Camera test laboratories need to turn a camera in front of a fixed chart or a narrow light beam and record flare and field-angle effects. The lens front must stay where it is while the camera turns. Doing this by hand is slow and does not repeat. We need a motorized two-axis camera gimbal: yaw about a vertical axis, roll about the lens axis, and a hand adjustment for level. It comes with its own tripod.

It works indoors in a darkened room, often unattended, under a host computer. An operator must also be able to jog each axis at the unit. The parts around the lens should be dark. The camera's own lead (up to 4.5 mm thick) must be led down to the stand.

| Item | Target or limit |
|---|---|
| Volume | 60 a year |
| Payload | 2.5 kg, centre of mass within 30 mm of the roll axis |
| Largest camera with lens | 110 long, 100 × 100 mm |
| Camera fixings | 1/4-20 socket; or 29 mm cube, four M3 on a 20 mm square in its back, 43 mm long with lens |
| Lens front to crossing of yaw and roll axes | 5 mm at most |
| Clear view from the lens, any yaw | 100° cone |
| Yaw and roll | 360° each, up to 450°/s |
| Smallest step | 0.002° |
| Backlash | 0.04° |
| Level adjustment | ±10°, holds without power |
| Height above the tripod's face, any tilt | 450 mm |
| Room in plan above the tripod's face, any tilt | 600 mm circle |
| Lens height above the floor | 0.9 to 1.1 m |
| Mass with tripod, without payload | 7.5 kg |
| Mounting | 1/4-20 tripod screw; also M6 on a 25 mm breadboard grid |
| Supply and host | 24 V DC, 46 W; RS-232 |

The designer's answer:

**Keeping the lens still and the view open**

The lens front has to sit where yaw and roll cross, with nothing ahead of it. One way to roll a camera is a ring bearing around it. A 100 × 100 mm camera has a 141 mm diagonal, so the ring would be larger than that, and its face, close behind the lens, would catch stray light. I put the roll stage behind the camera instead, on an L-shaped arm that turns on the yaw stage. The camera looks away from the upright.

The arm's length follows from the camera. The free shelf runs to 125.5 mm from the yaw axis, which takes a 110 mm camera. Then come a 50 mm shelf rib, a 7 mm hanger and a 32.5 mm stage, so the upright's inner face is at 215 mm. The shelf top hangs 62 mm below the roll axis; half the largest camera needs 50. The shelf's front edge is 5 mm behind the yaw axis and a small camera's lens 3 mm, so the lens stands clear of the plate.

**Levelling without losing the lens**

A hinged plate under the stack would be simple, but with its pivot some 230 mm below the lens, 10° moves the lens 40 mm. A goniometer has its centre in the air above it. Centring it on the lens would take a way radius of about 237 mm and ±41 mm of travel, too much for a 68 mm block. I settle for 117 mm, which needs ±20 mm. The tilt axis is then 136 mm above the tripod face, and the lens still shifts 120 × sin 10° = 21 mm. That is a set-up adjustment, so the stand is moved once afterwards.

With the payload and the arm out to one side, about 5 N m acts on the tilt. A single-start worm of 10 mm pitch diameter drives a sector of a 273-tooth wheel, 1.3° a turn. Its 4.6° lead angle holds the load only if friction exceeds tan 4.6° × cos 20° = 0.075, which leaves no margin, so the head is steadied by hand until a thumb screw clamps the slide: 600 N sideways on 45° flanks gives (2 × 850 + 1200) N × 0.075 friction × 0.115 m = 25 N m. Both blocks are brass with a lapped arc, and bronze gibs draw them together. A hardened pin in a slot ends the travel.

**What the powered axes must turn**

Roll is worst with the shelf sideways: 24.5 N × 0.03 m = 0.74 N m for the camera and 0.15 for the shelf, 0.89 N m in all. Yaw carries no gravity load when level. At 10° of tilt, the arm, shelf and camera have a moment of about 4.2 N m about the yaw axis, and 4.2 × sin 10° = 0.73 N m. One stage design serves both.

The lower motor must pass under the swinging arm. A 28 mm stepper on an axis 15 mm up reaches 29 mm, leaving 3.5 mm below the foot. A 42 mm frame would reach 36 and hit it. The 28 mm motor holds 0.12 N m. I count on half of that: 0.06 × 30 × 0.58 efficiency gives about 1.05 N m at the table.

A 30:1 belt from a 12-tooth, 2 mm pitch pulley would need a 229 mm wheel, so I use a worm. A single-start worm on the same 120-tooth wheel would lock, but 450°/s would then ask 9000 rpm of the stepper. Four starts give 30:1 and 2250 rpm. The price is an 8° lead angle that does not lock.

The worm is 42CrMo4 steel and the wheel phosphor bronze, throated and lapped to the worm. Worm, bearings and motor share one carrier that rocks on a pin. Two set screws in the housing wall, one on either side of the pin, set the mesh to 0.005 mm, and a screw from above clamps it.

Each table runs in two 30 × 42 × 7 bearings, 15 mm apart between centres. The 4.2 N m puts 280 N on each, against a 2.9 kN rating. Play matters more: 0.01 mm over 15 mm is 0.04° of wobble. A picked shim between the lower bearing's ring and the housing removes it.

**The arm**

Foot, upright, hanger and shelf are 6061 plates, 57 to 60 mm wide and 6 to 8 mm thick. The upright carries about 4.7 N m. At the clamp hole above the rib that is 4700 / (52 × 8² / 6) = 8.5 MPa, or about 25 at the hole's edge, against a fatigue strength of some 95. Strength is ample, so stiffness governs. A 10 mm rib gives the lower corner a joint 81 mm deep instead of the upright's own 8 mm.

At 60 a year nothing repays a mould or die. Plates, housings and blocks are milled, shafts and knobs turned, and flat covers, spacer and shims laser-cut. The small camera's holder is printed in PA12, so another camera can have another holder. For a large camera the holder comes off, and a 6.6 mm slot in the shelf, from 20 to 102 mm behind the yaw axis, takes the 1/4-20 screw.

**Cables through a turning table**

Only 360° is asked, so a slip ring is unnecessary; the cables twist half a turn each way. Each stage has its own controller, so only a 24 V feed and a data link, both 4.5 mm, go up. They pass a grip, a 15 mm slot in the spacer and an acetal liner in the table's 23 mm bore. The liner's 15 mm throat leaves room for a camera lead. Three clamps hold the cables behind the upright. Supply and host enter at one four-pin M8 socket beside the lower stage.

**Building and servicing it**

The worm cartridge is assembled first and lowered into the housing out of mesh. Table, wheel, key, bearing ring and nut follow, then the mesh is set. The cover slides out sideways from under the table, so the mesh can be reset and greased later. The adapter goes on the tripod or breadboard, and the goniometer, built on the bench, is bolted to it with its top run aside each way. Then come spacer with cables, lower stage, arm, upper stage and shelf. Dowels place each stage and corner.

**Check against the brief**

- Volume: met; no piece needs a mould or die, though the worm wheel needs a cutter and a lap matched to the worm.
- Payload: held by calculation, 0.89 of 1.05 N m. Whether the 0.16 left covers acceleration, bearing drag and cable twist has to be worked out. The motors' winding keeps that torque up to about 450°/s.
- Camera size and fixings: met for size and the 29 mm cube. A camera on the 1/4-20 screw needs packing up to the axis, 12 mm for the largest and more for a lower one, which the model still lacks and must get.
- Lens position: met, 3 mm for the small camera. A large one slides along the shelf's slot until its lens is in place, which suits any socket 20 to 102 mm behind the lens front. A single hole would suit only a socket about 102 mm behind it, and other cameras would need an adapter plate. The slot leaves the plate about an eighth softer.
- Clear view: met without a brake, to be checked with one. The lower motor's end, about 185 mm below and 125 mm ahead, leaves 56° each side of centre; a 28 mm wide brake behind it, 25 mm long, leaves 50° for a lens 5 mm behind the axis.
- Travel: met. Yaw has no stop; the controller keeps the count. An arm turned by hand with the power off must be turned back by eye, or homing may overwind the cables. This stays open: yaw needs a stop, or a turn counter that works without power.
- 450°/s: not shown at full load until the 0.16 N m left is shown to be enough, and to be tested, one axis at a time. Motors wound for 0.67 A would lose torque above about 220°/s. With about half of it left at full speed, a 2.5 kg camera would have to be balanced within about 15 mm, and yaw be near level. So both motors are wound for 0.67 × 450 / 220 = 1.4 A, to keep their torque up to full speed; drivers and supply have to be tested with them.
- Step: met as a command, 1.8° / 64 / 30 = 0.0009°. Whether the table follows each such step against friction is to be tested.
- Backlash: met by calculation if the wheel can't slip on its hub, and to be tested. A mesh of 0.015 mm would give 0.035° at the wheel's tightest place, where it is set; run-out adds to it elsewhere. A wheel bored to H6 would have up to 0.029 mm of play on its hub, which could add 0.05°. So the mesh is set to 0.005 mm, which gives 0.012°, and each wheel is honed to its own hub, to run true within 0.01 mm once clamped, which adds 0.017°: 0.029° in all. The key's play, 0.02 mm in each seat, would add 0.15° if the ring nut's grip failed, so the nut's tightening torque must be calculated.
- Level: met, ±10°, and the tightened thumb screw holds 25 N m against 5 without power. It has one axis; the tripod's legs level the other.
- Height: met, 373 mm level and about 405 tilted, or 430 with a 25 mm brake on the upper motor.
- Plan above the tripod's face: met, about 262 mm radius with cables, tilted.
- Lens height: met, 750 + 256 = 1006 mm.
- Mass: met by estimate, 4.7 kg of head and 1.9 of tripod, 6.6 kg. Head and payload make 7.2 kg on a tripod rated for 8, so the two brakes may weigh 0.8 kg at most. The load's centre is up to some 70 mm off the middle; the tipping line is 200 mm out.
- Mounting: met, a 1/4-20 thread and four M6 holes on a 25 mm square. The goniometer covers those holes, so it must come off to reach them.
- Supply and host: met for RS-232; 24 V × 1.9 A = 46 W is to be tested. At full speed and load the two motors would give 2 × 0.06 × 236 = 28 W at their shafts, which leaves only 18 W for losses, brakes and electronics. So the host must run one axis at a time at full speed and load, which leaves 32 W.
- Jogging and camera lead: met, a knob on each controller and a free clamp groove. A lead whose plugs are too big for the liner's 15 mm throat needs one fitted afterwards.
- Dark parts: met for plates and holder. Stainless screw heads would be bright on the holder and the shelf rib, so the screws there are blackened. The jog knobs and motor caps are still bare aluminium and must go black. Each controller has two lamps, the upper pair facing the chart; they must go out during a measurement, which isn't provided for yet.

Two more weak spots remain. There is no brake, so the shelf must be parked hanging before power goes off. In a power cut the camera could swing down on a hand, so both motors need a spring-applied brake; the lower one can grow 25 mm at most before it enters the view. And 25 N on the shelf 80 mm ahead of its rib tilts the slotted 6 mm plate about 0.07°, which reverses when the camera is upside down. A heavy camera needs a correction for that.

The model that follows has no brakes yet. Next:

1. Choose and fit the brakes, and check the view over the lower one.
2. Work out whether the torque left is enough, and how tight the ring nut must be.
3. Add the camera's packing, a yaw stop or turn counter and a way to put the lamps out, and blacken the jog knobs and motor caps.
4. Run the motors fully loaded, and measure backlash round a whole turn.

All four come before release.

design.py (build123d, millimetres) builds the pieces and their assembly, and ends with product, the parts list, where each made piece names the folder of its shop programs. Its other words: bodies: what moves as one, the first standing still; joins: how the copies of a body hold; joints: a tree, each at 0 in the pose drawn; after: joints that move first; holds_by: the pair that keeps a setting, or hand, or load; stops: copies that meet at the end of a range; couples: gears, screws, belts and cables; cables: drawn only; order: each copy with the way it comes from, and how far; show: about six seconds of the product at work; comes_out: pulls right out; yearly: how many are made in a year; spec: the ratings, loads, sizes and flows of such a product; drives: what moves each axis; tools: tool points with their payload. Part 1 of 3:

FILE: design.py
"""Motorized camera test gimbal: goniometer, yaw stage, L-arm, roll stage and camera shelf, on a tripod."""
import math

from build123d import *


# ---- Screws and holes, by thread size
PITCH = {2: 0.4, 2.5: 0.45, 3: 0.5, 4: 0.7, 5: 0.8, 6: 1.0}
CLEAR = {2: 2.4, 2.5: 2.9, 3: 3.4, 4: 4.5, 5: 5.5, 6: 6.6}
CBORE = {2: 4.2, 3: 6.2, 6: 11}
CAP_HEAD = {2: 3.8, 2.5: 4.5, 3: 5.5, 4: 7, 5: 8.5, 6: 10}
KEY = {2: 1.5, 2.5: 2, 3: 2.5, 4: 3, 5: 4, 6: 5}
SINK = 2.24  # countersunk head over thread, ISO 10642
EDGE = 0.5  # chamfer on plates
LEAD_IN = 0.3  # chamfer on seats and shaft ends
DOWEL, DOWEL_PRESS = 3, 2.98
PRESSURE_ANGLE = 20


def lead_angle(module, d, starts):
    """Of a worm with this normal module and pitch diameter; the wheel's helix angle is the same."""
    return math.degrees(math.asin(starts * module / d))


def over_helix(size, helix):
    """A size square to the teeth, as it measures along the worm."""
    return size / math.cos(math.radians(helix))


# ---- Tripod
TRIPOD_H, LEG_UPPER, LEG_LOCK = 750, 450, 25  # legs drawn out, so that it stands at 10 degrees with its payload
TRIPOD_STUD, TRIPOD_TPI = 6.35, 20  # 1/4-20 UNC tripod thread, ISO 1222
CROWN_TOP, CROWN_SEAM, CROWN_BOTTOM, CROWN_R, LOBE_W, CROWN_ROUND = -25, -44, -54, 45, 38, 3.5
COLUMN_D = 30
LEG_ANGLES, LEG_SPLAY, LEG_PIVOT, LEG_W, LEG_T, FOOT_R = (-55, 65, 185), 28, (32, -42), 22, 15, 14
LEG_L = (TRIPOD_H + LEG_PIVOT[1] - FOOT_R) / math.cos(math.radians(LEG_SPLAY))
CROWN_KNOB_ANGLE, CROWN_KNOB_Z = -115, -30

# ---- Adapter and spacer
BASE_TURN = 6
ADAPTER, ADAPTER_T, STAND_SEAT = 62, 11, 6.5
GRID = 25  # M6 on the 25 mm grid of a metric breadboard
BASE_HOLES = [(GRID, GRID), (-GRID, -GRID)]
STAND_HOLES = [(x * GRID / 2, y * GRID / 2) for x in (-1, 1) for y in (-1, 1)]
STAGE_HOLES = [(GRID, -GRID), (-GRID, -GRID), (-GRID, GRID)]
STAGE_DOWELS = [(-26, -15), (26, 15)]
SPACER_T = 6
SPACER_BORE, SPACER_SLOT = 24, 15  # a way for the two cables and a camera's lead
GRIP, GRIP_Y, GRIP_PLAY, GRIP_SCREW_X, GRIP_TAP = (34, 9, 5.8), 29.5, 0.3, 12, 5.5  # the clamp that holds them there

# ---- Goniometer, drawn about its tilt axis (x)
GONIO, GONIO_H, PIVOT_H, LEVEL_RANGE = 68, 29, 96, 10
GONIO_TOP, GONIO_BOTTOM = -PIVOT_H, -PIVOT_H - GONIO_H
WAY_R = 117  # lapped, greased and drawn down by the gibs: it has no play
TONGUE_W, TONGUE_R = 20, 111.3
VEE_R, VEE = 113.9, 1.6  # 90 degree grooves in the tongue, in place of a dovetail
CHANNEL_Z = -105.3
GIB_L, GIB_W, GIB_GAP, GIB_R, GIB_SCREW_Y = 60, 6.2, 0.2, 116.7, 22
GIB_X, GIB_BACK = TONGUE_W / 2 + GIB_GAP + GIB_W / 2, TONGUE_W / 2 + GIB_GAP + GIB_W
GIB_RELIEF, GIB_ROOM, GIB_SET, GIB_SET_L = 0.2, 0.4, [(-14, -111), (14, -111)], 16  # under the ridge, behind the sliding gib, and its set screws
SHOULDER_D, SHOULDER_L, SHOULDER_HEAD, SHOULDER_SEAT, SHOULDER_SLOT = 4, 6, (7, 3), 8, (4.8, 4.04)  # shoulder screws 4 x 6, M3
LEVEL_MODULE, LEVEL_TEETH, LEVEL_WORM_D, LEVEL_WORM_L, LEVEL_PLAY = 0.8, 273, 10, 14, 0.1
LEVEL_HELIX = lead_angle(LEVEL_MODULE, LEVEL_WORM_D, 1)
SECTOR_R = over_helix(LEVEL_MODULE * LEVEL_TEETH / 2, LEVEL_HELIX)
LEVEL_WORM_Z = -round(SECTOR_R + LEVEL_WORM_D / 2, 2)
SECTOR_L, SECTOR_W, SECTOR_Z, SECTOR_SCREW_Y = 52, 6, -101.5, 10
SECTOR_PLAY = 0.15  # on each side in its groove, whose floor alone sets the mesh
LEVEL_BORE, LEVEL_WINDOW = 12, 50
LEVEL_JOURNAL, LEVEL_BODY, LEVEL_ENDS, LEVEL_FLAT_L = 4.96, 7.5, (-38.5, 49), 9
BUSH_BORE, BUSH_T, BUSH_BOSS, BUSH_BOSS_D, BUSH_SPIGOT, BUSH_FIT = 5, 2, 2, 9, 4, LEVEL_BORE - 0.03
BUSH_SCREWS = [(-11.5, -5.5), (11.5, -5.5)]
THRUST_OD, THRUST_T, THRUST_WASHER = 10, 4, 1.2  # thrust ball bearing F5-10M
LEVEL_KNOB, LEVEL_KNOB_Y, LEVEL_HEX = (20, 17), 39, (5.05, 6)  # it clears a breadboard, and takes the 5 mm key of the M6 screws
BASE_SEAT_Z = GONIO_BOTTOM + 3  # under the two M6 heads
STOP_PIN_L, STOP_TIP, PIN_CLEAR, STOP_SLOT_W, STOP_SLOT_Z = 20, 119.5, 3.2, 3.4, -120.5
STOP_SLOT_L = 2 * ((STOP_TIP - LEAD_IN) * math.sin(math.radians(LEVEL_RANGE)) + DOWEL / 2)
LOCK_R, LOCK_L, LOCK_TURNS = 112, 20, 27
DEGREE_TICKS, TICK_W, TICK_DEEP, TICK_GAP = 13, 1, 0.2, 0.6
HEAD_SINK = 3.2  # depth of M3 counterbores
BUSH_TAP, STAGE_TAP, SECTOR_TAP = 7, 8, 4.5  # depths of thread

# ---- Rotary stage, drawn on its underside about the table's axis; the motor points along +y
STAGE, STAGE_CORNER, FLANGE_T = 60, 4, 4
HOUSING_H, COVER_T, COVER_BORE, LAND_TIP = 25.5, 1.5, 45, -12
RELIEF, BOX_X, NECK_Y, HOUSING_CORNER = 19.6, 44.5, 40.5, 2.5
STEP_Y, STEP_Z = 31, 4.5
LAP_X, LAP_Z, LAP_SCREWS = 11, 9, [(-11, 36), (4, 36)]
COVER_SCREWS = [(35, -17.4), (42.3, 36.7), (-15.5, 37.5), (-15.5, 32)]
RING_SCREW_Z, MESH_SCREWS_Y = 6, (-6, 24.5)
TABLE_D, TABLE_Z, TABLE_TOP, TABLE_BORE = 60, 27.5, 32.5, 23
OPTIC_D, OPTIC_DEEP = 25.2, 3  # seat for a 25 mm optic
TABLE_HOLES = [(x * 12.5, y * 12.5) for x in (-1, 1) for y in (-1, 1)]
TABLE_DOWELS, DOWEL_L, DOWEL_PROUD = [(-24, 0), (24, 0)], 6, 2.5
TABLE_TICKS, TABLE_TICK_L = 72, (3, 4.5)
MAGNET_D, MAGNET_T, MAGNET_HOLE, MAGNET_Y = 3, 2, 3.1, 27
MAIN_D, MAIN_OD, MAIN_B, MAIN_PITCH, MAIN_BALL, MAIN_BALLS = 30, 42, 7, 36, 3, 22  # bearing 6806, clearance C3
HUB_D = MAIN_D - 0.01  # g5: the inner rings slide on and the ring nut clamps them; only the outer rings are pressed
LOWER_BEARING_Z, UPPER_BEARING_Z, INNER_SHOULDER, OUTER_SHOULDER = 4, 19, 33.6, 39
TABLE_BOSS, TABLE_BOSS_Z = 44, 26.3
HUB_THREAD, HUB_PITCH, HUB_END, HUB_RELIEF = 27, 0.5, 0.6, (26.2, 3.4, 4.4)
NUT_D, NUT_FACE, NUT_HOLES_R, NUT_HOLES, NUT_HOLE = 37, 0.4, 16.3, 4, (2, 1.8)
RING_FLANGE, RING_STEP, RING_PILOT, RING_PILOT_Z, RING_NECK, RING_TOP, RING_BOTTOM = 53, 3, 50, 10, 46, 12.5, 0.2
SHIM_T, SHIM_BORE = 0.3, RING_PILOT + 0.3
RING_SEAT = RING_STEP - SHIM_T
WHEEL_ROOM_Z, RING_RECESS, MAIN_SEAT = 17.4, RING_FLANGE + 0.4, MAIN_OD - 0.02  # seats N7
COVER_TAP, SENSOR_TAP, LAP_TAP, M2_CLOSE = 5.2, 3.6, 6.3, 2.2
MODULE, WHEEL_TEETH, STARTS, WORM_D, WORM_L, WHEEL_FACE, MESH_PLAY = 0.4, 120, 4, 11.5, 12, 4, 0.015  # as cut into the worm; the mesh screws close it to 0.005, which is 0.012 degrees at the table
RATIO, HELIX = WHEEL_TEETH // STARTS, lead_angle(MODULE, WORM_D, STARTS)
WORM_X, WORM_Z = 30, 15
KEY_W, KEY_L, KEY_SEAT, KEY_WAY, KEY_PLAY = 2, 6, 1.2, 1, 0.02  # DIN 6885
SHAFT, SHAFT_FLAT, WORM_BODY, WORM_END, WORM_FLAT_L = 5, 4.5, 7, 23.5, 5
SMALL_OD, SMALL_B, SMALL_RING, FRONT_BEARING_Y, REAR_BEARING_Y = 13, 4, 7.6, -14.5, 9.5  # bearing 695 on k5 journals
PLUG_THREAD, PLUG_PITCH, PLUG_NOSE, PLUG_Y, PLUG_BORE, PLUG_SLOT = 14, 1, 12.6, (14.7, 18), 9, (2, 1)
COUPLING_D, COUPLING_L, COUPLING_Y, COUPLING_SCREWS_Y = 12, 14, 18.5, (21, 30)
CARRIER_W, CARRIER_Z, CARRIER_TOP, CARRIER_FRONT, CARRIER_TRIM = 18, 6, 25.4, -15.5, 25.3
CARRIER_EAR, CARRIER_SCREW, CARRIER_SEAT, CHAMBER, CHAMBER_Z, COUPLING_ROOM = (13.5, 32.5), (17.5, 28), 21, 21, 8.1, 14.4
MESH_PIN, MESH_PIN_L, MESH_SLOT_DEEP = (36, 13), 8, 2.2  # the carrier rocks on it: the front mesh screw closes the mesh, the rear one opens it
HEAD_ROOM_Z, SMALL_SEAT, MOTOR_CLEAR = 24, SMALL_OD + 0.02, 2.7  # a sliding seat, so that the plug can preload the bearings
MESH_SHIFT, POCKET_R, POCKET_CORNER = 1.1, 23.8, 2.7  # the carrier stands this far out of mesh while the wheel goes in
SENSOR_POCKET, SENSOR_Z, SENSOR_SCREW, SENSOR_NOTCH = (-11, 6, 25, 37), 19.5, (-6.5, 31), (-1, 5)
MOTOR, MOTOR_Y, MOTOR_L, MOTOR_CAP, MOTOR_CORNER, MOTOR_PLATE = 28, 47, 55, 10, 2.5, 3.5
MOTOR_HOLES, MOTOR_PILOT, MOTOR_PILOT_H, MOTOR_SHAFT_L, MOTOR_FLAT_L, ROTOR_D = 23, 22, 2, 20, 15, 16  # NEMA 11 face and stock shaft
TIE_RECESS, TIE_HEAD = (5.4, 4), (3.4, 1.8)  # the screws in the rear cap's corners
ENCODER, ENCODER_L = 19, 13.5

# ---- Controller, in the stage's coordinates
CASE_X, CASE_END, CASE_TOP, CASE_CORNER, CASE_FLOOR = (-30, 15.5), 100, 22.5, 3, 6
CAVITY, CAVITY_CORNER = (-27.5, 13.5, 42.5, 94.5), 2.7
LID_TOP, LID_CREASE, LID_DROP, LID_SEAT, LID_LIP = 27, -6, 3, 24, 0.8
LID_SCREWS, LAMPS, LAMP_D, LAMP_HOLE = [(-26.5, 97), (8, 97)], [(-12.6, 52.3), (-6.8, 52.3)], 2.02, 2
PORT_Z, PREV_Y, NEXT_Y, PORT_THREAD, PORT_PITCH = 15.5, 72.5, 57.5, 8, 0.5  # M8 A-coded sockets, IEC 61076-2-104
PORT_OUT, OUTLET_OUT, PORT_IN, PLUG_NUT, PLUG_END = 8.5, 6, 6, (3.5, 13.5), 42
POWER_Y, POWER_WINDOW, POWER_PLUG, POWER_PLUG_DROP = 88, (10.5, 13.5), (10.4, 7.8, 12.5), 5.5  # the window takes the body of an MCVR 1,5/2-ST-3,5 plug
JOG_X, JOG_RECESS, JOG_BUSH, JOG_SHAFT, JOG_KNOB, JOG_KNOB_Y = -5.5, (15, 98), 7, 6, (12, 11), 105.5
JOG_BORE, JOG_HOLE = JOG_SHAFT + 0.05, JOG_BUSH + 0.1
LEAD_NOTCH_Z, SIDE_NOTCH_W, SIDE_NOTCH_Z = 19, 3, 17.4
BOARD, BOARD_CORNER, BOARD_Z, BOARD_T = (-27, 13, 43, 92.8), 2.5, 8.5, 1.6
BOARD_SCREWS = [(-23.8, 46.2), (9.8, 46.2), (9.8, 78), (-23.8, 79.8)]
BOARD_TOP = BOARD_Z + BOARD_T
SOCKETS = {"prev": (-10.5, PREV_Y), "next": (-12.5, 59), "home": (0.5, 49.5), "motor": (4.4, 89.4), "encoder": (7.5, 83.4), "jog": (JOG_X, 86.5)}

# ---- Inlet bracket, in the lower stage's coordinates
INLET_T, INLET_Y, INLET_FLANGE_END, INLET_TIP, INLET_Z, INLET_AT = 2, -11, 15, -51, (8, 24), (-42.5, 16)
INLET_CORNER, INLET_HOLE = 2, 8.2
INLET_LEG_Y, INLET_SCREWS_Y, INLET_TAP, INLET_BACK = -5, (0, 10), 7, 26

# ---- Frame; heights from the adapter's underside
STAGE_Z = ADAPTER_T + GONIO_H + SPACER_T
ROLL_Z = 256
FRAME_W, FOOT_T, UPRIGHT_Y, UPRIGHT_T, HANGER_T = 57, 7, 215, 8, 7
CABLE_BORE, FOOT_BORE, LINER_D, LINER_FLANGE = 15, 17, 16.9, (25, OPTIC_DEEP - 0.1)
LINER_TAIL, LINER_WALL = (TABLE_BORE - 0.1, TABLE_TOP - OPTIC_DEEP - RING_BOTTOM), 1.5
RIB_TAP, EDGE_TAP = 10.5, 7  # depths of thread
FOOT_Z = STAGE_Z + TABLE_TOP
FOOT_TOP = FOOT_Z + FOOT_T
ROLL_H = ROLL_Z - FOOT_TOP  # roll axis above the foot
PAD_BLEND = 20  # the upright widens to the stage's 60 over this length
RIB_T, RIB_L, RIB_H, RIB_TOE, RIB_LEG, RIB_KNEE = 10, 154, 81, 24.5, 29, (76, 40.5)
RIB_FOOT_SCREWS, RIB_BACK_SCREWS = (20, 80, 140), (36, 68)  # from the inner corner
EDGE_SCREWS_X, EDGE_DOWELS_X = (-20, 20), (-11, 11)
EDGE_DOWEL_L, EDGE_DOWEL_IN, EDGE_DOWEL_SEAT, EDGE_DOWEL_HOLE = 8, 3.7, (DOWEL_PRESS, 4.4), (DOWEL + 0.02, 5.5)
CLAMP_X, CLAMP_HEIGHTS = -16, [ROLL_H - k * 76 for k in (2, 1, 0)]
CLAMP, CLAMP_GROOVES, CLAMP_GROOVE_W, CABLE_D = (22, 31, 6), 10, 5, 4.5
CLAMP_GROOVE_DEEP = CABLE_D - 0.5  # squeezes the jacket 11%
SHELF_DROP, SHELF_T, SHELF_FRONT, SHELF_EDGE_SCREW, CAMERA_SLOT = 62, 6, 5, 4, (20, 102)  # the slot's ends, as places of the camera's screw
HANGER_Y = UPRIGHT_Y - TABLE_TOP - HANGER_T  # its front face
CENTRE_LINE_DEEP = 0.4  # a camera is set by this line on the plate
SHELF_Z = ROLL_Z - SHELF_DROP
SHELF_RIB_L, SHELF_RIB_H, SHELF_RIB_TOE, SHELF_RIB_LEG, SHELF_RIB_KNEE = 50, 51.5, 12.5, 12, (25.5, 25.5)
SHELF_RIB_SCREW = 37  # from the inner corner, both ways
HOLDER_L, HOLDER_T, WALL_Y, WALL_T, WALL_W, WALL_H, WALL_CORNER = 50, 3, 46, 4.5, 55, 75.5, 8
GUSSET_X, GUSSET_T, GUSSET_H, GUSSET_L = 12, 5, 35, 21
HOLDER_SCREWS = [(x, 26) for x in (-24, -8, 8, 24)]
HEEL_SCREWS, HEEL_PILOT = [(s * (GUSSET_X + GUSSET_T / 2), WALL_Y + 1.5) for s in (-1, 1)], (2.4, 12)  # from below into the wall
CAMERA, CAMERA_L, LENS_L = 29, 28, 15
C_MOUNT, C_MOUNT_PITCH, C_MOUNT_L = 25.4, 25.4 / 32, 3.8  # 1-32 UN lens thread, ISO 10935
CAMERA_HOLES = [(x * 10, y * 10) for x in (-1, 1) for y in (-1, 1)]
CAMERA_WINDOW, TIE_EYE, TIE_SLOT, TIE_EYE_Z = (22, 13), (8, 4, 8), (2, 4), 30  # for the camera's plug, and a tie round its lead

UP = (Align.CENTER, Align.CENTER, Align.MIN)
DOWN = (Align.CENTER, Align.CENTER, Align.MAX)


# ======== Features that many pieces share

def rectangle(x0, x1, y0, y1, corner=0):
    with BuildSketch(mode=Mode.PRIVATE) as sketch:
        with Locations(((x0 + x1) / 2, (y0 + y1) / 2)):
            Rectangle(x1 - x0, y1 - y0)
        if corner:
            fillet(sketch.vertices(), corner)
    return sketch.sketch


def outline(*corners):
    """A polygon of (x, y) or (x, y, radius) corners."""
    with BuildSketch(mode=Mode.PRIVATE) as sketch:
        Polygon(*[c[:2] for c in corners], align=None)
        for x, y, radius in (c for c in corners if len(c) == 3):
            fillet(sketch.vertices().sort_by_distance((x, y, 0))[0], radius)
    return sketch.sketch


def prism(sketch, start, end, plane=Plane.XY):
    with BuildPart(mode=Mode.PRIVATE) as part:
        with BuildSketch(plane.offset(start)):
            add(sketch)
        extrude(amount=end - start)
    return part.part


def turned(*profile):
    """A solid of revolution about z from (diameter, z) corners."""
    with BuildPart(mode=Mode.PRIVATE) as part:
        with BuildSketch(Plane.XZ):
            Polygon(*[(d / 2, z) for d, z in profile], align=None)
        revolve(axis=Axis.Z)
    return part.part


def drilled(d, depth, mouth=0):
    """A hole down from z = 0 with a 140 degree point, and a 90 degree mouth of that diameter."""
    top = [(mouth, 0), (d, (d - mouth) / 2)] if mouth else [(d, 0)]
    return turned((0, 0), *top, (d, -depth), (0, -depth - d / 2 * math.tan(math.radians(20))))


def tapped(size, depth):
    """A blind thread down from z = 0; the core hole runs two pitches further."""
    core, end = size - PITCH[size], depth + 2 * PITCH[size]
    return turned((0, 0), (size, 0), (size, -depth), (core, -depth), (core, -end), (0, -end - core / 2 * math.tan(math.radians(20))))


def sunk(size, depth):
    return drilled(CLEAR[size], depth, SINK * size + 0.1)


def bored(size, seat, depth):
    return turned((0, 0), (CBORE[size], 0), (CBORE[size], -seat), (CLEAR[size], -seat), (CLEAR[size], -depth), (0, -depth))


def facing(point, normal):
    """A place whose z axis is the outward normal of a face."""
    return Location(Plane(point, z_dir=normal))


def cut(tool, places):
    with Locations(*places):
        add(tool, mode=Mode.SUBTRACT)


def plate(sketch, thickness):
    """A plate on z = 0 with both rims chamfered."""
    with BuildPart(mode=Mode.PRIVATE) as part:
        add(prism(sketch, 0, thickness))
        chamfer(part.edges().group_by(Axis.Z)[0] + part.edges().group_by(Axis.Z)[-1], EDGE)
    return part.part


def worm_end(module, d, length, body, side):
    """(diameter, z) of the 45 degree run-out from a worm's shaft to its crest."""
    crest = d + 2 * module
    return [(body, side * (length + crest - body) / 2), (crest, side * length / 2)]


def worm_thread(module, d, starts, length, body, play):
    """A right-hand worm about z, with a crest on +x at z = 0."""
    pitch, root, over = over_helix(math.pi * module, lead_angle(module, d, starts)), d / 2 - 1.25 * module, d / 2 + 1.5 * module
    lead = starts * pitch
    low, high = (pitch / 4 + play / 2 + (r - d / 2) * math.tan(math.radians(PRESSURE_ANGLE)) for r in (root, over))
    with BuildPart(mode=Mode.PRIVATE) as groove:
        with BuildLine():
            Helix(lead, lead, d / 2)
        with BuildSketch(Plane.XZ):
            Polygon((root, -low), (over, -high), (over, high), (root, low), align=None)
        sweep(is_frenet=True)
    count = math.ceil((length / 2 + 2.25 * module) / pitch)
    with BuildPart(mode=Mode.PRIVATE) as worm:
        near, far = (worm_end(module, d, length, body, side) for side in (-1, 1))
        add(turned((0, near[0][1]), *near, *reversed(far), (0, far[0][1])))
        for k in range(-count - starts, count):
            cut(groove.part, [(0, 0, (k + 0.5) * pitch)])
    return worm.part


def tooth_gaps(module, teeth, helix, width, numbers):
    """The numbered gaps of a right-hand helical wheel about z; at z = 0 gap 0 lies on +x."""
    r, pressure = over_helix(module * teeth / 2, helix), math.atan(over_helix(math.tan(math.radians(PRESSURE_ANGLE)), helix))
    radii = (r - 1.25 * module, r, r + 1.25 * module)
    angles = [math.acos(r * math.cos(pressure) / radius) for radius in radii]
    halves = [math.pi / 2 / teeth + math.tan(a) - a - math.tan(pressure) + pressure for a in angles]
    flank = [(radius * math.cos(a), radius * math.sin(a)) for radius, a in zip(radii, halves)]
    other = [(x, -y) for x, y in flank]
    twist = math.degrees(width / 2 * math.tan(math.radians(helix)) / r)
    with BuildPart(mode=Mode.PRIVATE) as gap:
        for side in (-1, 1):
            with BuildSketch(Plane.XY.offset(side * width / 2).rotated((0, 0, side * twist))):
                with BuildLine():
                    ThreePointArc(*flank)
                    ThreePointArc(*other)
                    Line(flank[0], other[0])
                    Line(flank[2], other[2])
                make_face()
        loft(ruled=True)
    return [Rot(0, 0, k * 360 / teeth) * gap.part for k in numbers]


def throated_gap():
    """A gap of the stage's wheel, on +x; in each plane square to the wheel's axis the worm acts as a rack. Beside the lapped hollow, flanks and root run straight."""
    r, pitch = over_helix(MODULE * WHEEL_TEETH / 2, HELIX), over_helix(math.pi * MODULE, HELIX)
    rise, slant = STARTS * pitch / math.tau, math.tan(math.radians(PRESSURE_ANGLE))
    root, mouth = WORM_D / 2 + 1.35 * MODULE, WORM_D / 2 - 1.6 * MODULE

    def contact(u, z, side):
        """Where the worm's flank, u from its axis, touches the wheel."""
        radius, depth = math.hypot(u, z), WORM_X - r - u
        across = side * (pitch / 4 - (u - WORM_D / 2) * slant - min((radius - u) * slant, BED_DEEP)) + rise * math.atan2(z, u)
        touch = -depth / (side * slant * u / radius + rise * z / radius ** 2)
        at = Vector(r + depth, touch).rotate(Axis.Z, math.degrees((across - touch) / r))
        return at.X, at.Y

    with BuildPart(mode=Mode.PRIVATE) as gap:
        for z in (k * (WHEEL_FACE + 0.4) / 4 for k in range(-2, 3)):
            flank, other = ([contact(u, z, side) for u in (root, (root + mouth) / 2, mouth)] for side in (1, -1))
            with BuildSketch(Plane.XY.offset(z)):
                with BuildLine():
                    ThreePointArc(*flank)
                    ThreePointArc(*other)
                    Line(flank[0], other[0])
                    Line(flank[2], other[2])
                make_face()
        loft()
    return gap.part


# ======== Base

def adapter_outline():
    return rectangle(-ADAPTER / 2, ADAPTER / 2, -ADAPTER / 2, ADAPTER / 2, 1)


def make_adapter():
    with BuildPart() as adapter:
        add(plate(adapter_outline(), ADAPTER_T))
        with Locations((0, 0, ADAPTER_T)):
            Hole(TRIPOD_STUD / 2)
            with Locations(*BASE_HOLES):
                Hole(6 / 2)
            cut(bored(6, STAND_SEAT, ADAPTER_T), STAND_HOLES)
    return adapter.part


def way_side(radius, z, length):
    """Side view (y, z) of a block between the height z and an arc about the tilt axis."""
    end = -math.sqrt(radius ** 2 - (length / 2) ** 2)
    with BuildSketch(mode=Mode.PRIVATE) as side:
        with BuildLine():
            ThreePointArc((-length / 2, end), (0, -radius), (length / 2, end))
            Polyline((length / 2, end), (length / 2, z), (-length / 2, z), (-length / 2, end))
        make_face()
    return side.sketch


def about_tilt_axis(*section):
    """A ring about x from (x, radius) corners."""
    with BuildPart(mode=Mode.PRIVATE) as ring:
        with BuildSketch():
            Polygon(*section, align=None)
        revolve(axis=Axis.X)
    return ring.part


def degree_ticks(base):
    """(angle, from radius, to radius) of the scale on the base, or of the index and its two neighbours on the top."""
    if base:
        start = WAY_R + TICK_GAP + TICK_W / 2
        return [(a, start, start + (3.5 if a % 5 == 0 else 2)) for a in range(-DEGREE_TICKS, DEGREE_TICKS + 1)]
    start = WAY_R - TICK_GAP - TICK_W / 2
    return [(a, start - (2 if a else 4), start) for a in (-0.9, 0, 0.9)]  # a short vernier


def engrave_ticks(ticks):
    with BuildSketch(Plane.YZ.offset(GONIO / 2)) as marks:
        for angle, start, end in ticks:
            with Locations(Rot(0, 0, angle - 90) * Pos((start + end) / 2, 0)):
                SlotCenterToCenter(end - start, TICK_W)
    extrude(marks.sketch, amount=-TICK_DEEP, mode=Mode.SUBTRACT)


def level_window():
    return rectangle(-LEVEL_BORE / 2 - 0.2, LEVEL_BORE / 2 + 0.2, -LEVEL_WINDOW / 2, LEVEL_WINDOW / 2, 2.2)


def slot(x, y, length, width):
    """A slot along y."""
    with BuildSketch(mode=Mode.PRIVATE) as sketch:
        with Locations((x, y)):
            SlotOverall(length, width, rotation=90)
    return sketch.sketch


def slot_across(x, y, length, width):
    """A slot along x."""
    return Pos(x, y) * Rot(0, 0, 90) * slot(0, 0, length, width)


def on_lock_side(y, z, proud=0):
    return facing((-GONIO / 2 - proud, y, z), (-1, 0, 0))


def make_goniometer_base():
    half = TONGUE_W / 2
    with BuildPart() as base:
        add(prism(way_side(WAY_R, GONIO_BOTTOM, GONIO), -GONIO / 2, GONIO / 2, Plane.YZ))
        add(prism(way_side(TONGUE_R, GONIO_BOTTOM, GONIO), -half, half, Plane.YZ))
        for s in (-1, 1):
            add(about_tilt_axis((s * half, VEE_R - VEE), (s * (half - VEE), VEE_R), (s * half, VEE_R + VEE)), mode=Mode.SUBTRACT)
            cut(drilled(LEVEL_BORE, GONIO / 2, LEVEL_BORE + 2 * LEAD_IN), [facing((0, s * GONIO / 2, LEVEL_WORM_Z), (0, s, 0))])
            cut(tapped(3, BUSH_TAP), [facing((x, s * GONIO / 2, LEVEL_WORM_Z + z), (0, s, 0)) for x, z in BUSH_SCREWS])
        add(prism(level_window(), LEVEL_WORM_Z, GONIO_TOP), mode=Mode.SUBTRACT)
        cut(bored(6, GONIO_TOP - BASE_SEAT_Z, GONIO_H), [(x, y, GONIO_TOP) for x, y in BASE_HOLES])
        add(prism(slot(GIB_X, 0, STOP_SLOT_L, STOP_SLOT_W), STOP_SLOT_Z, GONIO_TOP), mode=Mode.SUBTRACT)
        engrave_ticks(degree_ticks(base=True))
    return base.part


def make_goniometer_top():
    with BuildPart() as top:
        add(prism(way_side(WAY_R, GONIO_TOP, GONIO), -GONIO / 2, GONIO / 2, Plane.YZ))
        add(prism(channel(), GONIO_BOTTOM, CHANNEL_Z), mode=Mode.SUBTRACT)
        add(prism(sector_groove(), CHANNEL_Z, SECTOR_Z), mode=Mode.SUBTRACT)
        for x, y in gib_screws(-1):
            add(prism(slot_across(x, y, *SHOULDER_SLOT), CHANNEL_Z, GONIO_TOP), mode=Mode.SUBTRACT)
        with Locations((0, 0, GONIO_TOP)):
            cut(tapped(6, STAGE_TAP), STAGE_HOLES)
            cut(drilled(*EDGE_DOWEL_SEAT, DOWEL + 2 * LEAD_IN), STAGE_DOWELS)
            cut(tapped(3, GRIP_TAP), grip_screws())
            cut(bored(3, HEAD_SINK, 10), gib_screws(1) + sector_screws())
            cut(drilled(DOWEL_PRESS, 10, DOWEL + 2 * LEAD_IN), [(GIB_X, 0)])
            with Locations(*gib_screws(-1)):
                Hole(SHOULDER_SEAT / 2, SHOULDER_SINK)
        cut(drilled(4, CHEEK), cheek_holes())
        engrave_ticks(degree_ticks(base=False))
    return top.part


CHEEK = GONIO / 2 - GIB_BACK - GIB_ROOM
SHOULDER_SINK = GONIO_TOP - CHANNEL_Z - SHOULDER_L


def channel():
    """The fixed gib lies against its +x wall."""
    return rectangle(-GIB_BACK - GIB_ROOM, GIB_BACK, -GONIO, GONIO)


def cheek_holes():
    return [on_lock_side(y, z) for y, z in (*GIB_SET, (0, -LOCK_R))]


def sector_groove():
    half = SECTOR_W / 2 + SECTOR_PLAY
    return rectangle(-half, half, -SECTOR_L / 2 - 3, SECTOR_L / 2 + 3, 2.2)


def gib_screws(side):
    return [(side * GIB_X, y) for y in (-GIB_SCREW_Y, GIB_SCREW_Y)]


def grip_screws():
    return [(x, GRIP_Y) for x in (-GRIP_SCREW_X, GRIP_SCREW_X)]


def sector_screws():
    return [(0, -SECTOR_SCREW_Y), (0, SECTOR_SCREW_Y)]


RIDGE_ROOT = TONGUE_W / 2 + GIB_GAP
RIDGE_TIP = TONGUE_W / 2 - VEE + 0.35
RIDGE_APEX, RIDGE_R = TONGUE_W / 2 - VEE + GIB_RELIEF / 2, VEE_R - GIB_RELIEF / 2


def make_gib():
    """Only the ridge's upper flank bears, as in a dovetail, and wedges the top down on the way. One gib is fixed. The other slides on two shoulder screws:
    its set screws take out all play, and the lock screw's 600 N on its back clamps both flanks and the way, which then hold about 25 N m."""
    wide, land = RIDGE_ROOT - RIDGE_APEX, RIDGE_TIP - RIDGE_APEX
    with BuildPart() as gib:
        add(prism(way_side(GIB_R, CHANNEL_Z, GIB_L), RIDGE_TIP, GIB_BACK, Plane.YZ))
        for s in (-1, 1):
            far = RIDGE_R + s * 20
            add(about_tilt_axis((RIDGE_ROOT, far), (RIDGE_ROOT, RIDGE_R + s * wide), (RIDGE_TIP, RIDGE_R + s * land), (RIDGE_TIP, far)), mode=Mode.SUBTRACT)
        with Locations((0, 0, CHANNEL_Z)):
            cut(drilled(3, 15), gib_screws(1))
            cut(drilled(PIN_CLEAR, 15), [(GIB_X, 0)])
    return gib.part


SECTOR_GAPS = range(-11, 12)


def make_sector():
    """Drawn about z, with its teeth toward +x."""
    with BuildPart() as sector:
        add(prism(sector_outline(), -SECTOR_W / 2, SECTOR_W / 2))
        add(tooth_gaps(LEVEL_MODULE, LEVEL_TEETH, LEVEL_HELIX, SECTOR_W + 1, SECTOR_GAPS), mode=Mode.SUBTRACT)
        cut(tapped(3, SECTOR_TAP), sector_holes())
    return sector.part


def sector_holes():
    return [facing((-SECTOR_Z, y, 0), (-1, 0, 0)) for _, y in sector_screws()]


def sector_outline():
    return Rot(0, 0, 90) * way_side(SECTOR_R + LEVEL_MODULE, SECTOR_Z, SECTOR_L)


LEVEL_SHOULDER = GONIO / 2 - BUSH_SPIGOT - THRUST_T


def shaft_end(journal, body, end, shoulder):
    """(diameter, z) from a shaft's end to the shoulder behind its journal."""
    return [(journal - 2 * LEAD_IN, end), (journal, end + math.copysign(LEAD_IN, shoulder - end)), (journal, shoulder), (body, shoulder)]


def make_level_worm():
    start, end = LEVEL_ENDS
    with BuildPart() as worm:
        add(turned((0, start), *shaft_end(LEVEL_JOURNAL, LEVEL_BODY, start, -LEVEL_SHOULDER), *reversed(shaft_end(LEVEL_JOURNAL, LEVEL_BODY, end, LEVEL_SHOULDER)), (0, end)))
        add(worm_thread(LEVEL_MODULE, LEVEL_WORM_D, 1, LEVEL_WORM_L, LEVEL_BODY, LEVEL_PLAY))
        add(prism(rectangle(SHAFT_FLAT - SHAFT / 2, SHAFT, -SHAFT, SHAFT), end - LEVEL_FLAT_L, end), mode=Mode.SUBTRACT)
    return worm.part


def bush_outline():
    (x, y), ear, crown = BUSH_SCREWS[1], 3.5, 6.6
    return outline((-x - ear, y - ear, 2), (x + ear, y - ear, 2), (x + ear, 2, 1.5), (crown + 1.5, 2, 2.2), (crown - 1, crown, 2), (1 - crown, crown, 2), (-crown - 1.5, 2, 2.2), (-x - ear, 2, 1.5))


def make_bush_plate():
    top = BUSH_T + BUSH_BOSS
    with BuildPart() as bush:
        add(prism(bush_outline(), 0, BUSH_T))
        add(turned((0, -BUSH_SPIGOT), (BUSH_FIT - 2 * LEAD_IN, -BUSH_SPIGOT), (BUSH_FIT, LEAD_IN - BUSH_SPIGOT), (BUSH_FIT, 0), (BUSH_BOSS_D, 0), (BUSH_BOSS_D, top), (0, top)))
        cut(drilled(BUSH_BORE, 10, BUSH_BORE + 2 * LEAD_IN), [facing((0, 0, -BUSH_SPIGOT), (0, 0, -1))])
        with Locations(*BUSH_SCREWS):
            Hole(CLEAR[3] / 2)
    return bush.part


KNOB_SCREW_Z, KNOB_CAP = 4, 2.2


def knob(d, length, bore, depth):
    """A knurled knob on z = 0, with an M3 set screw toward +x."""
    with BuildPart(mode=Mode.PRIVATE) as part:
        add(turned((0, 0), (d - 2 * EDGE, 0), (d, EDGE), (d, length - EDGE), (d - 2 * EDGE, length), (0, length)))
        cut(drilled(bore, depth, bore + 2 * LEAD_IN), [facing((0, 0, 0), (0, 0, -1))])
        cut(drilled(3, d / 2 - 1), [facing((d / 2, 0, KNOB_SCREW_Z), (1, 0, 0))])
    return part.part


def make_level_knob():
    (_, length), (across, depth) = LEVEL_KNOB, LEVEL_HEX
    with BuildPart() as level:
        add(knob(*LEVEL_KNOB, SHAFT, length))
        hex_socket(across, length, depth)
    return level.part


def make_jog_knob():
    return knob(*JOG_KNOB, JOG_BORE, JOG_KNOB[1] - KNOB_CAP)


def stage_square():
    return rectangle(-STAGE / 2, STAGE / 2, -STAGE / 2, STAGE / 2, STAGE_CORNER)


def spacer_outline():
    half, start = GRIP[0] / 2 + GRIP_PLAY, GRIP_Y - GRIP[1] / 2 - GRIP_PLAY
    with BuildSketch(mode=Mode.PRIVATE) as sketch:
        add(stage_square())
        Circle(SPACER_BORE / 2, mode=Mode.SUBTRACT)
        add(grip_groove(), mode=Mode.SUBTRACT)
        fillet(sketch.vertices().filter_by(lambda v: v.Y < SPACER_BORE / 2 and abs(v.X) < SPACER_SLOT and v.Y > 0), 3)
        add(rectangle(-half, half, start, STAGE, 2.3), mode=Mode.SUBTRACT)
        fillet(sketch.vertices().filter_by(lambda v: abs(v.Y - start) < 0.01 and abs(v.X) < SPACER_SLOT - 1), 3)
    return sketch.sketch


def inlet_screws(proud=0):
    return [facing((-STAGE / 2 - proud, y, -SPACER_T / 2), (-1, 0, 0)) for y in INLET_SCREWS_Y]


def make_spacer():
    with BuildPart() as spacer:
        add(prism(spacer_outline(), 0, SPACER_T))
        with Locations(*STAGE_HOLES):
            Hole(CLEAR[6] / 2)
        with Locations(*STAGE_DOWELS):
            Hole(PIN_CLEAR / 2)
        with Locations((0, 0, SPACER_T)):
            cut(tapped(3, INLET_TAP), inlet_screws())
    return spacer.part


def grip_outline():
    width, length, _ = GRIP
    return rectangle(-width / 2, width / 2, GRIP_Y - length / 2, GRIP_Y + length / 2, 2)


def grip_groove():
    return rectangle(-SPACER_SLOT / 2, SPACER_SLOT / 2, 0, STAGE)


def make_cable_grip():
    """It squeezes the cables on the goniometer's top, so that neither twist nor pull reaches their plugs."""
    with BuildPart() as grip:
        add(prism(grip_outline(), 0, GRIP[2]))
        add(prism(grip_groove(), 0, CLAMP_GROOVE_DEEP), mode=Mode.SUBTRACT)
        cut(sunk(3, GRIP[2]), [(x, y, GRIP[2]) for x, y in grip_screws()])
    return grip.part


def make_inlet_bracket():
    """Its leg stands on the goniometer's top, and is screwed to the spacer's edge."""
    wall, t, (low, high) = -STAGE / 2, INLET_T, INLET_Z
    with BuildPart() as bracket:
        add(prism(outline((wall, INLET_FLANGE_END), (wall - t, INLET_FLANGE_END), (wall - t, INLET_Y + t, t), (INLET_TIP, INLET_Y + t), (INLET_TIP, INLET_Y), (wall, INLET_Y, 2 * t)), low, high))
        add(prism(rectangle(wall - t, wall, INLET_LEG_Y, INLET_FLANGE_END), -SPACER_T, low))
        fillet([e for e in bracket.edges() if abs(e.length - t) < 0.01 and (e.center().X == INLET_TIP or e.center().Y == INLET_FLANGE_END)], INLET_CORNER)
        cut(drilled(CLEAR[3], t), inlet_screws(t))
        cut(drilled(CLEAR[4], t), [facing((wall - t, 0, RING_SCREW_Z), (-1, 0, 0))])  # the key reaches the ring screw here
        cut(drilled(INLET_HOLE, t), [facing((INLET_AT[0], INLET_Y, INLET_AT[1]), (0, -1, 0))])
    return bracket.part


# ======== Rotary stage

def housing_outline():
    """The body above the flange: the square with three corners relieved for screw heads, the worm box and the neck."""
    s, e, c, r = STAGE / 2, RELIEF, HOUSING_CORNER, GRID - RELIEF
    return outline((-e, -s, c), (e, -s, c), (e, -e, r), (BOX_X, -e, c), (BOX_X, NECK_Y, 1), (-e, NECK_Y, 1), (-e, e, r), (-s, e, c), (-s, -e, c), (-e, -e, r))


def housing_footprint():
    s = STAGE / 2
    return outline((-s, -s, STAGE_CORNER), (s, -s, STAGE_CORNER), (s, -RELIEF, 3.2), (BOX_X, -RELIEF, HOUSING_CORNER), (BOX_X, NECK_Y, 1),
                   (-RELIEF, NECK_Y, 1), (-RELIEF, s, 3.2), (-s, s, STAGE_CORNER))


def hugging_wheel(corners, radius, corner):
    """An outline less the circle round the wheel, with the two points that this leaves rounded."""
    with BuildSketch(mode=Mode.PRIVATE) as sketch:
        add(outline(*corners))
        Circle(radius, mode=Mode.SUBTRACT)
        fillet(sketch.vertices().filter_by(lambda v: abs(math.hypot(v.X, v.Y) - radius) < 0.01 and v.Y != 0), corner)
    return sketch.sketch


CARRIER_X = (WORM_X - CARRIER_W / 2, WORM_X + CARRIER_W / 2)
MOTOR_PLATE_Y = MOTOR_Y - MOTOR_PLATE


def carrier_pocket(end=NECK_Y):
    (ear_x, ear_y), r = CARRIER_EAR, POCKET_CORNER
    left, right, front = CARRIER_X[0] - 0.4, CARRIER_X[1] + MESH_SHIFT + 0.2, CARRIER_FRONT - 0.1
    return hugging_wheel([(ear_x - 0.5, front), (right, front, r), (right, end), (left, end), (left, ear_y + 0.6, 3.2), (ear_x - 0.5, ear_y + 0.6, r)], POCKET_R, r)


def carrier_outline():
    (ear_x, ear_y), (left, right), r = CARRIER_EAR, CARRIER_X, POCKET_CORNER
    a, b = WORM_X - MOTOR / 2, WORM_X + MOTOR / 2
    motor_plate = [(right, MOTOR_PLATE_Y, r), (b, MOTOR_PLATE_Y), (b, MOTOR_Y), (a, MOTOR_Y), (a, MOTOR_PLATE_Y), (left, MOTOR_PLATE_Y, r)]
    return hugging_wheel([(ear_x, CARRIER_FRONT), (right, CARRIER_FRONT, r), *motor_plate, (left, ear_y, 3.2), (ear_x, ear_y, r)], CARRIER_TRIM, 2.5)


def head_room():
    """The carrier's top is lowered here for the motor's screws."""
    return rectangle(0, 2 * WORM_X, NECK_Y, MOTOR_PLATE_Y)


def worm_chamber():
    return outline((CARRIER_X[0] - 3, -CHAMBER / 2), (WORM_X + 6.9, -CHAMBER / 2, POCKET_CORNER), (WORM_X + 6.9, CHAMBER / 2, POCKET_CORNER), (CARRIER_X[0] - 3, CHAMBER / 2))


def sensor_pocket(end=NECK_Y):
    (x0, x1, y0, y1), (middle, width), r = SENSOR_POCKET, SENSOR_NOTCH, 2.2
    return outline((x0, y0, r), (x1, y0, r), (x1, y1, r), (middle + width / 2, y1), (middle + width / 2, end), (middle - width / 2, end), (middle - width / 2, y1), (x0, y1, r))


def housing_land():
    """The part of the top that stands level with the cover."""
    with BuildSketch(mode=Mode.PRIVATE) as sketch:
        add(housing_outline())
        add(outline((-STAGE, -STAGE), (-0.1, -STAGE), (-0.1, 0), (LAND_TIP, COVER_BORE / 2 - 0.1), (-STAGE, COVER_BORE / 2 - 0.1)), mode=Mode.INTERSECT)
        Circle(COVER_BORE / 2, mode=Mode.SUBTRACT)
    return sketch.sketch


def cover_outline():
    with BuildSketch(mode=Mode.PRIVATE) as sketch:
        add(housing_outline())
        add(rectangle(-STAGE, 0, -STAGE, COVER_BORE / 2), mode=Mode.SUBTRACT)
        Circle(COVER_BORE / 2, mode=Mode.SUBTRACT)
    return sketch.sketch


def neck_step():
    return rectangle(-STAGE, STAGE, STEP_Y, STAGE)


def lap_rebate():
    return outline((-STAGE, STEP_Y), (LAP_X, STEP_Y, 3.2), (LAP_X, NECK_Y, 2.5), (LAP_X + 5, NECK_Y), (LAP_X + 5, STAGE), (-STAGE, STAGE))


def ring_screw_places():
    return [facing((0, -STAGE / 2, RING_SCREW_Z), (0, -1, 0)), facing((-STAGE / 2, 0, RING_SCREW_Z), (-1, 0, 0))]


def mesh_screw_places():
    return [facing((BOX_X, y, WORM_Z), (1, 0, 0)) for y in MESH_SCREWS_Y]


def make_stage_housing():
    c = LEAD_IN
    with BuildPart() as housing:
        add(prism(housing_footprint(), 0, FLANGE_T))
        add(prism(housing_outline(), FLANGE_T, HOUSING_H))
        add(prism(housing_land(), HOUSING_H, HOUSING_H + COVER_T))
        add(prism(neck_step(), 0, STEP_Z), mode=Mode.SUBTRACT)
        add(prism(lap_rebate(), 0, LAP_Z), mode=Mode.SUBTRACT)
        add(turned((0, 0), (RING_RECESS, 0), (RING_RECESS, RING_STEP), (RING_PILOT + 2 * c, RING_STEP), (RING_PILOT, RING_STEP + c), (RING_PILOT, WHEEL_ROOM_Z),
                   (OUTER_SHOULDER, WHEEL_ROOM_Z), (OUTER_SHOULDER, UPPER_BEARING_Z), (MAIN_SEAT, UPPER_BEARING_Z), (MAIN_SEAT, HOUSING_H - c), (MAIN_SEAT + 2 * c, HOUSING_H), (0, HOUSING_H)), mode=Mode.SUBTRACT)
        add(prism(carrier_pocket(), CARRIER_Z, HOUSING_H), mode=Mode.SUBTRACT)
        add(prism(sensor_pocket(), SENSOR_Z, HOUSING_H), mode=Mode.SUBTRACT)
        cut(drilled(CLEAR[6], FLANGE_T), [(x, y, FLANGE_T) for x, y in STAGE_HOLES])
        cut(tapped(2, COVER_TAP), [(x, y, HOUSING_H) for x, y in COVER_SCREWS])
        cut(tapped(2, SENSOR_TAP), [(*SENSOR_SCREW, SENSOR_Z)])
        cut(tapped(3, LAP_TAP), [facing((x, y, LAP_Z), (0, 0, -1)) for x, y in LAP_SCREWS])
        cut(drilled(*DOWEL_HOLE, DOWEL + 2 * c), [facing((x, y, 0), (0, 0, -1)) for x, y in STAGE_DOWELS])
        cut(drilled(DOWEL_PRESS, CARRIER_Z, DOWEL + 2 * c), [facing((*MESH_PIN, 0), (0, 0, -1))])
        cut(drilled(3, CARRIER_Z), [facing((*CARRIER_SCREW, 0), (0, 0, -1))])
        cut(drilled(4, 6), ring_screw_places())
        cut(drilled(3, 5), mesh_screw_places())
    return housing.part


INDEX_MARK = (TABLE_D / 2 + 0.5, TABLE_D / 2 + 4)


def make_housing_cover():
    """It slides out toward +x from under the table, and lays open the worm, the coupling's and the carrier's screws and the home switch."""
    with BuildPart() as cover:
        add(prism(cover_outline(), 0, COVER_T))
        with Locations(*COVER_SCREWS):
            Hole(M2_CLOSE / 2)
        add(prism(rectangle(-0.1, 0.1, *INDEX_MARK), COVER_T - 0.3, COVER_T), mode=Mode.SUBTRACT)
    return cover.part


def table_outside():
    """(diameter, z) from the hub's end to the table's top."""
    c, (groove, low, high), shoulder = LEAD_IN, HUB_RELIEF, UPPER_BEARING_Z + MAIN_B
    return [(HUB_THREAD - 0.8, HUB_END), (HUB_THREAD, HUB_END + 0.4), (HUB_THREAD, low), (groove, low), (groove, high), (HUB_D - 2 * c, high), (HUB_D, high + c), (HUB_D, shoulder),
            (INNER_SHOULDER, shoulder), (INNER_SHOULDER, TABLE_BOSS_Z), (TABLE_BOSS, TABLE_BOSS_Z), (TABLE_BOSS, TABLE_Z), (TABLE_D - 2 * c, TABLE_Z), (TABLE_D, TABLE_Z + c),
            (TABLE_D, TABLE_TOP - c), (TABLE_D - 2 * c, TABLE_TOP)]


def table_ticks():
    """(angle, length) of the marks on the rim: one each 5 degrees, a long one each 30."""
    return [(k * 360 / TABLE_TICKS, TABLE_TICK_L[k % 6 == 0]) for k in range(TABLE_TICKS)]


TABLE_TICK_R = TABLE_D / 2 + TICK_W / 2 - TICK_DEEP
KEY_SLOT = KEY_W + KEY_PLAY


def keyseat():
    """(y, z); it runs out at the hub's end, so that the key slides in after the wheel."""
    end = WORM_Z + KEY_L / 2
    return slot(0, end / 2, end, KEY_SLOT)


def make_table():
    c, seat = LEAD_IN, TABLE_TOP - OPTIC_DEEP
    with BuildPart() as table:
        add(turned(*table_outside(), (OPTIC_D + 2 * c, TABLE_TOP), (OPTIC_D, TABLE_TOP - c), (OPTIC_D, seat), (TABLE_BORE, seat), (TABLE_BORE, HUB_END + EDGE), (TABLE_BORE + 2 * EDGE, HUB_END)))
        with Locations((0, 0, TABLE_TOP)):
            with Locations(*TABLE_HOLES):
                Hole(5 / 2, TABLE_TOP - TABLE_BOSS_Z + 0.5)
            cut(drilled(DOWEL_PRESS, 6, DOWEL + 2 * c), TABLE_DOWELS)
            cut(drilled(MAGNET_HOLE, 6), [(0, MAGNET_Y)])
            for length in TABLE_TICK_L:
                with Locations(*[Rot(0, 0, a) * Pos(TABLE_TICK_R, 0) for a, mark in table_ticks() if mark == length]):
                    Cylinder(TICK_W / 2, length, align=DOWN, mode=Mode.SUBTRACT)
        add(prism(keyseat(), MAIN_D / 2 - KEY_SEAT, MAIN_D, Plane.YZ), mode=Mode.SUBTRACT)
    return table.part


WHEEL_HUB = UPPER_BEARING_Z - LOWER_BEARING_Z - MAIN_B
WHEEL_BORE = MAIN_D  # honed to its own hub, to run true within 0.01 once clamped
WHEEL_OD, THROAT_R, BED_DEEP = 49.5, WORM_D / 2 - MODULE, 0.03  # the worm laps its bed this deep in each flank, and the mesh screws take that up


def make_worm_wheel():
    """Throated and lapped, so that the worm bears along lines 2 long: 190 MPa on two teeth at 1.05 N m, 270 on one. The worm's chamber is packed with NLGI 2 gear grease."""
    c, h, f = LEAD_IN, WHEEL_HUB / 2, WHEEL_FACE / 2
    with BuildPart() as wheel:
        add(turned((WHEEL_BORE, c - h), (WHEEL_BORE + 2 * c, -h), (INNER_SHOULDER, -h), (INNER_SHOULDER, -f), (WHEEL_OD, -f), (WHEEL_OD, f), (INNER_SHOULDER, f), (INNER_SHOULDER, h),
                   (WHEEL_BORE + 2 * c, h), (WHEEL_BORE, h - c)))
        Torus(WORM_X, THROAT_R, mode=Mode.SUBTRACT)
        add(prism(rectangle(0, MAIN_D / 2 + KEY_WAY, -KEY_SLOT / 2, KEY_SLOT / 2), -h, h), mode=Mode.SUBTRACT)
        gap = throated_gap()
        with PolarLocations(0, WHEEL_TEETH):
            add(gap, mode=Mode.SUBTRACT)
    return wheel.part


RING_FIT = RING_PILOT - 0.03


def make_bearing_ring():
    c, seat = LEAD_IN, LOWER_BEARING_Z + MAIN_B
    with BuildPart() as ring:
        add(turned((MAIN_SEAT + 2 * c, RING_BOTTOM), (RING_FLANGE, RING_BOTTOM), (RING_FLANGE, RING_SEAT), (RING_FIT, RING_SEAT), (RING_FIT, RING_PILOT_Z - c), (RING_FIT - 2 * c, RING_PILOT_Z),
                   (RING_NECK, RING_PILOT_Z), (RING_NECK, RING_TOP), (OUTER_SHOULDER, RING_TOP), (OUTER_SHOULDER, seat), (MAIN_SEAT, seat), (MAIN_SEAT, RING_BOTTOM + c)))
    return ring.part


def shim_outline():
    with BuildSketch(mode=Mode.PRIVATE) as sketch:
        Circle(RING_FLANGE / 2)
        Circle(SHIM_BORE / 2, mode=Mode.SUBTRACT)
    return sketch.sketch


def make_preload_shim():
    """Picked for each stage from foils 0.02 apart: it spreads the outer rings until the bearings have no play with the ring nut tight. The bearing ring slides off by hand for each trial."""
    with BuildPart() as shim:
        add(prism(shim_outline(), 0, SHIM_T))
    return shim.part

def make_ring_nut():
    step = LOWER_BEARING_Z - NUT_FACE
    with BuildPart() as nut:
        add(turned((HUB_THREAD, HUB_END), (NUT_D, HUB_END), (NUT_D, step), (INNER_SHOULDER, step), (INNER_SHOULDER, LOWER_BEARING_Z), (HUB_THREAD, LOWER_BEARING_Z)))
        with PolarLocations(NUT_HOLES_R, NUT_HOLES):
            cut(drilled(*NUT_HOLE), [facing((0, 0, HUB_END), (0, 0, -1))])  # for a pin spanner
    return nut.part


def motor_face(side=MOTOR, corner=MOTOR_CORNER):
    with BuildSketch(mode=Mode.PRIVATE) as sketch:
        Rectangle(side, side)
        if corner:
            chamfer(sketch.vertices(), corner)
    return sketch.sketch


def motor_holes():
    return [(x * MOTOR_HOLES / 2, y * MOTOR_HOLES / 2) for x in (-1, 1) for y in (-1, 1)]


WORM_AXIS = Plane((WORM_X, 0, WORM_Z), x_dir=(0, 0, 1), z_dir=(0, 1, 0))  # z along the worm, x up
PILOT_BORE, PILOT_FLOOR = MOTOR_PILOT + 0.04, MOTOR_Y - MOTOR_PILOT_H - 0.2
PLUG_THREAD_END = PLUG_Y[0] - 1


def mesh_slot():
    """Its +x end bears on the pin."""
    x, y = MESH_PIN
    return slot_across(x - MESH_SHIFT / 2 - 0.06, y, DOWEL + MESH_SHIFT + 0.12, DOWEL + 0.02)


def make_worm_carrier():
    with BuildPart() as carrier:
        add(prism(carrier_outline(), CARRIER_Z, CARRIER_TOP))
        add(prism(head_room(), HEAD_ROOM_Z, CARRIER_TOP), mode=Mode.SUBTRACT)
        add(prism(motor_face(corner=0), MOTOR_PLATE_Y, MOTOR_Y, WORM_AXIS))
        add(prism(worm_chamber(), CHAMBER_Z, CARRIER_TOP), mode=Mode.SUBTRACT)
        with Locations(WORM_AXIS):
            add(turned((0, CARRIER_FRONT), (PLUG_BORE, CARRIER_FRONT), (PLUG_BORE, FRONT_BEARING_Y), (SMALL_SEAT, FRONT_BEARING_Y), (SMALL_SEAT, PLUG_THREAD_END),
                       (PLUG_THREAD, PLUG_THREAD_END), (PLUG_THREAD, PLUG_Y[1]), (COUPLING_ROOM, PLUG_Y[1]), (COUPLING_ROOM, PILOT_FLOOR), (PILOT_BORE, PILOT_FLOOR), (PILOT_BORE, MOTOR_Y - LEAD_IN),
                       (PILOT_BORE + 2 * LEAD_IN, MOTOR_Y), (0, MOTOR_Y)), mode=Mode.SUBTRACT)
            cut(drilled(MOTOR_CLEAR, MOTOR_PLATE), [(x, y, MOTOR_Y) for x, y in motor_holes()])
        cut(drilled(CLEAR[3], 4), [(WORM_X, y, CARRIER_TOP) for y in COUPLING_SCREWS_Y])  # the key reaches the coupling here
        cut(bored(3, CARRIER_TOP - CARRIER_SEAT, CARRIER_TOP), [(*CARRIER_SCREW, CARRIER_TOP)])
        add(prism(mesh_slot(), CARRIER_Z, CARRIER_Z + MESH_SLOT_DEEP), mode=Mode.SUBTRACT)
    return carrier.part


def make_worm():
    """Its flanks are lapped, polished and run in with the wheel in place of thread grinding."""
    front, rear = shaft_end(SHAFT, WORM_BODY, FRONT_BEARING_Y, FRONT_BEARING_Y + SMALL_B), shaft_end(SHAFT, WORM_BODY, WORM_END, REAR_BEARING_Y)
    with BuildPart() as worm:
        add(turned((0, FRONT_BEARING_Y), *front, *reversed(rear), (0, WORM_END)))
        add(worm_thread(MODULE, WORM_D, STARTS, WORM_L, WORM_BODY, MESH_PLAY))
        add(prism(rectangle(SHAFT_FLAT - SHAFT / 2, SHAFT, -SHAFT, SHAFT), WORM_END - WORM_FLAT_L, WORM_END), mode=Mode.SUBTRACT)
    return worm.part


def plug_outside():
    (start, end), nose = PLUG_Y, REAR_BEARING_Y + SMALL_B
    return [(PLUG_NOSE, nose), (PLUG_NOSE, start - (PLUG_THREAD - PLUG_NOSE) / 2), (PLUG_THREAD, start), (PLUG_THREAD, end)]


def make_worm_plug():
    end, (width, depth) = PLUG_Y[1], PLUG_SLOT
    with BuildPart() as plug:
        add(turned((PLUG_BORE, REAR_BEARING_Y + SMALL_B), *plug_outside(), (PLUG_BORE, end)))
        add(prism(rectangle(-PLUG_THREAD, PLUG_THREAD, -width / 2, width / 2), end - depth, end), mode=Mode.SUBTRACT)
    return plug.part


# ======== Controller

def case_outline():
    (x0, x1), r = CASE_X, CASE_CORNER
    return outline((x0, NECK_Y, r), (x1, NECK_Y, 1), (x1, CASE_END, 1), (x0, CASE_END, r))


def case_footprint():
    """The outline with the lug that lies in the housing's rebate."""
    (x0, x1), r, left, right = CASE_X, CASE_CORNER, -RELIEF + 0.6, LAP_X - 0.2
    return outline((x0, NECK_Y, r), (left, NECK_Y, 2.2), (left, STEP_Y + 0.2, 2), (right, STEP_Y + 0.2, 3.2), (right, NECK_Y, 2.2), (x1, NECK_Y, 1), (x1, CASE_END, 1), (x0, CASE_END, r))


def case_cavity():
    (x0, x1, y0, y1), (width, end), r = CAVITY, JOG_RECESS, CAVITY_CORNER
    left, right = JOG_X - width / 2, JOG_X + width / 2
    return outline((x0, y0, r), (x1, y0, r), (x1, y1, r), (right, y1), (right, end, r), (left, end, r), (left, y1), (x0, y1, r))
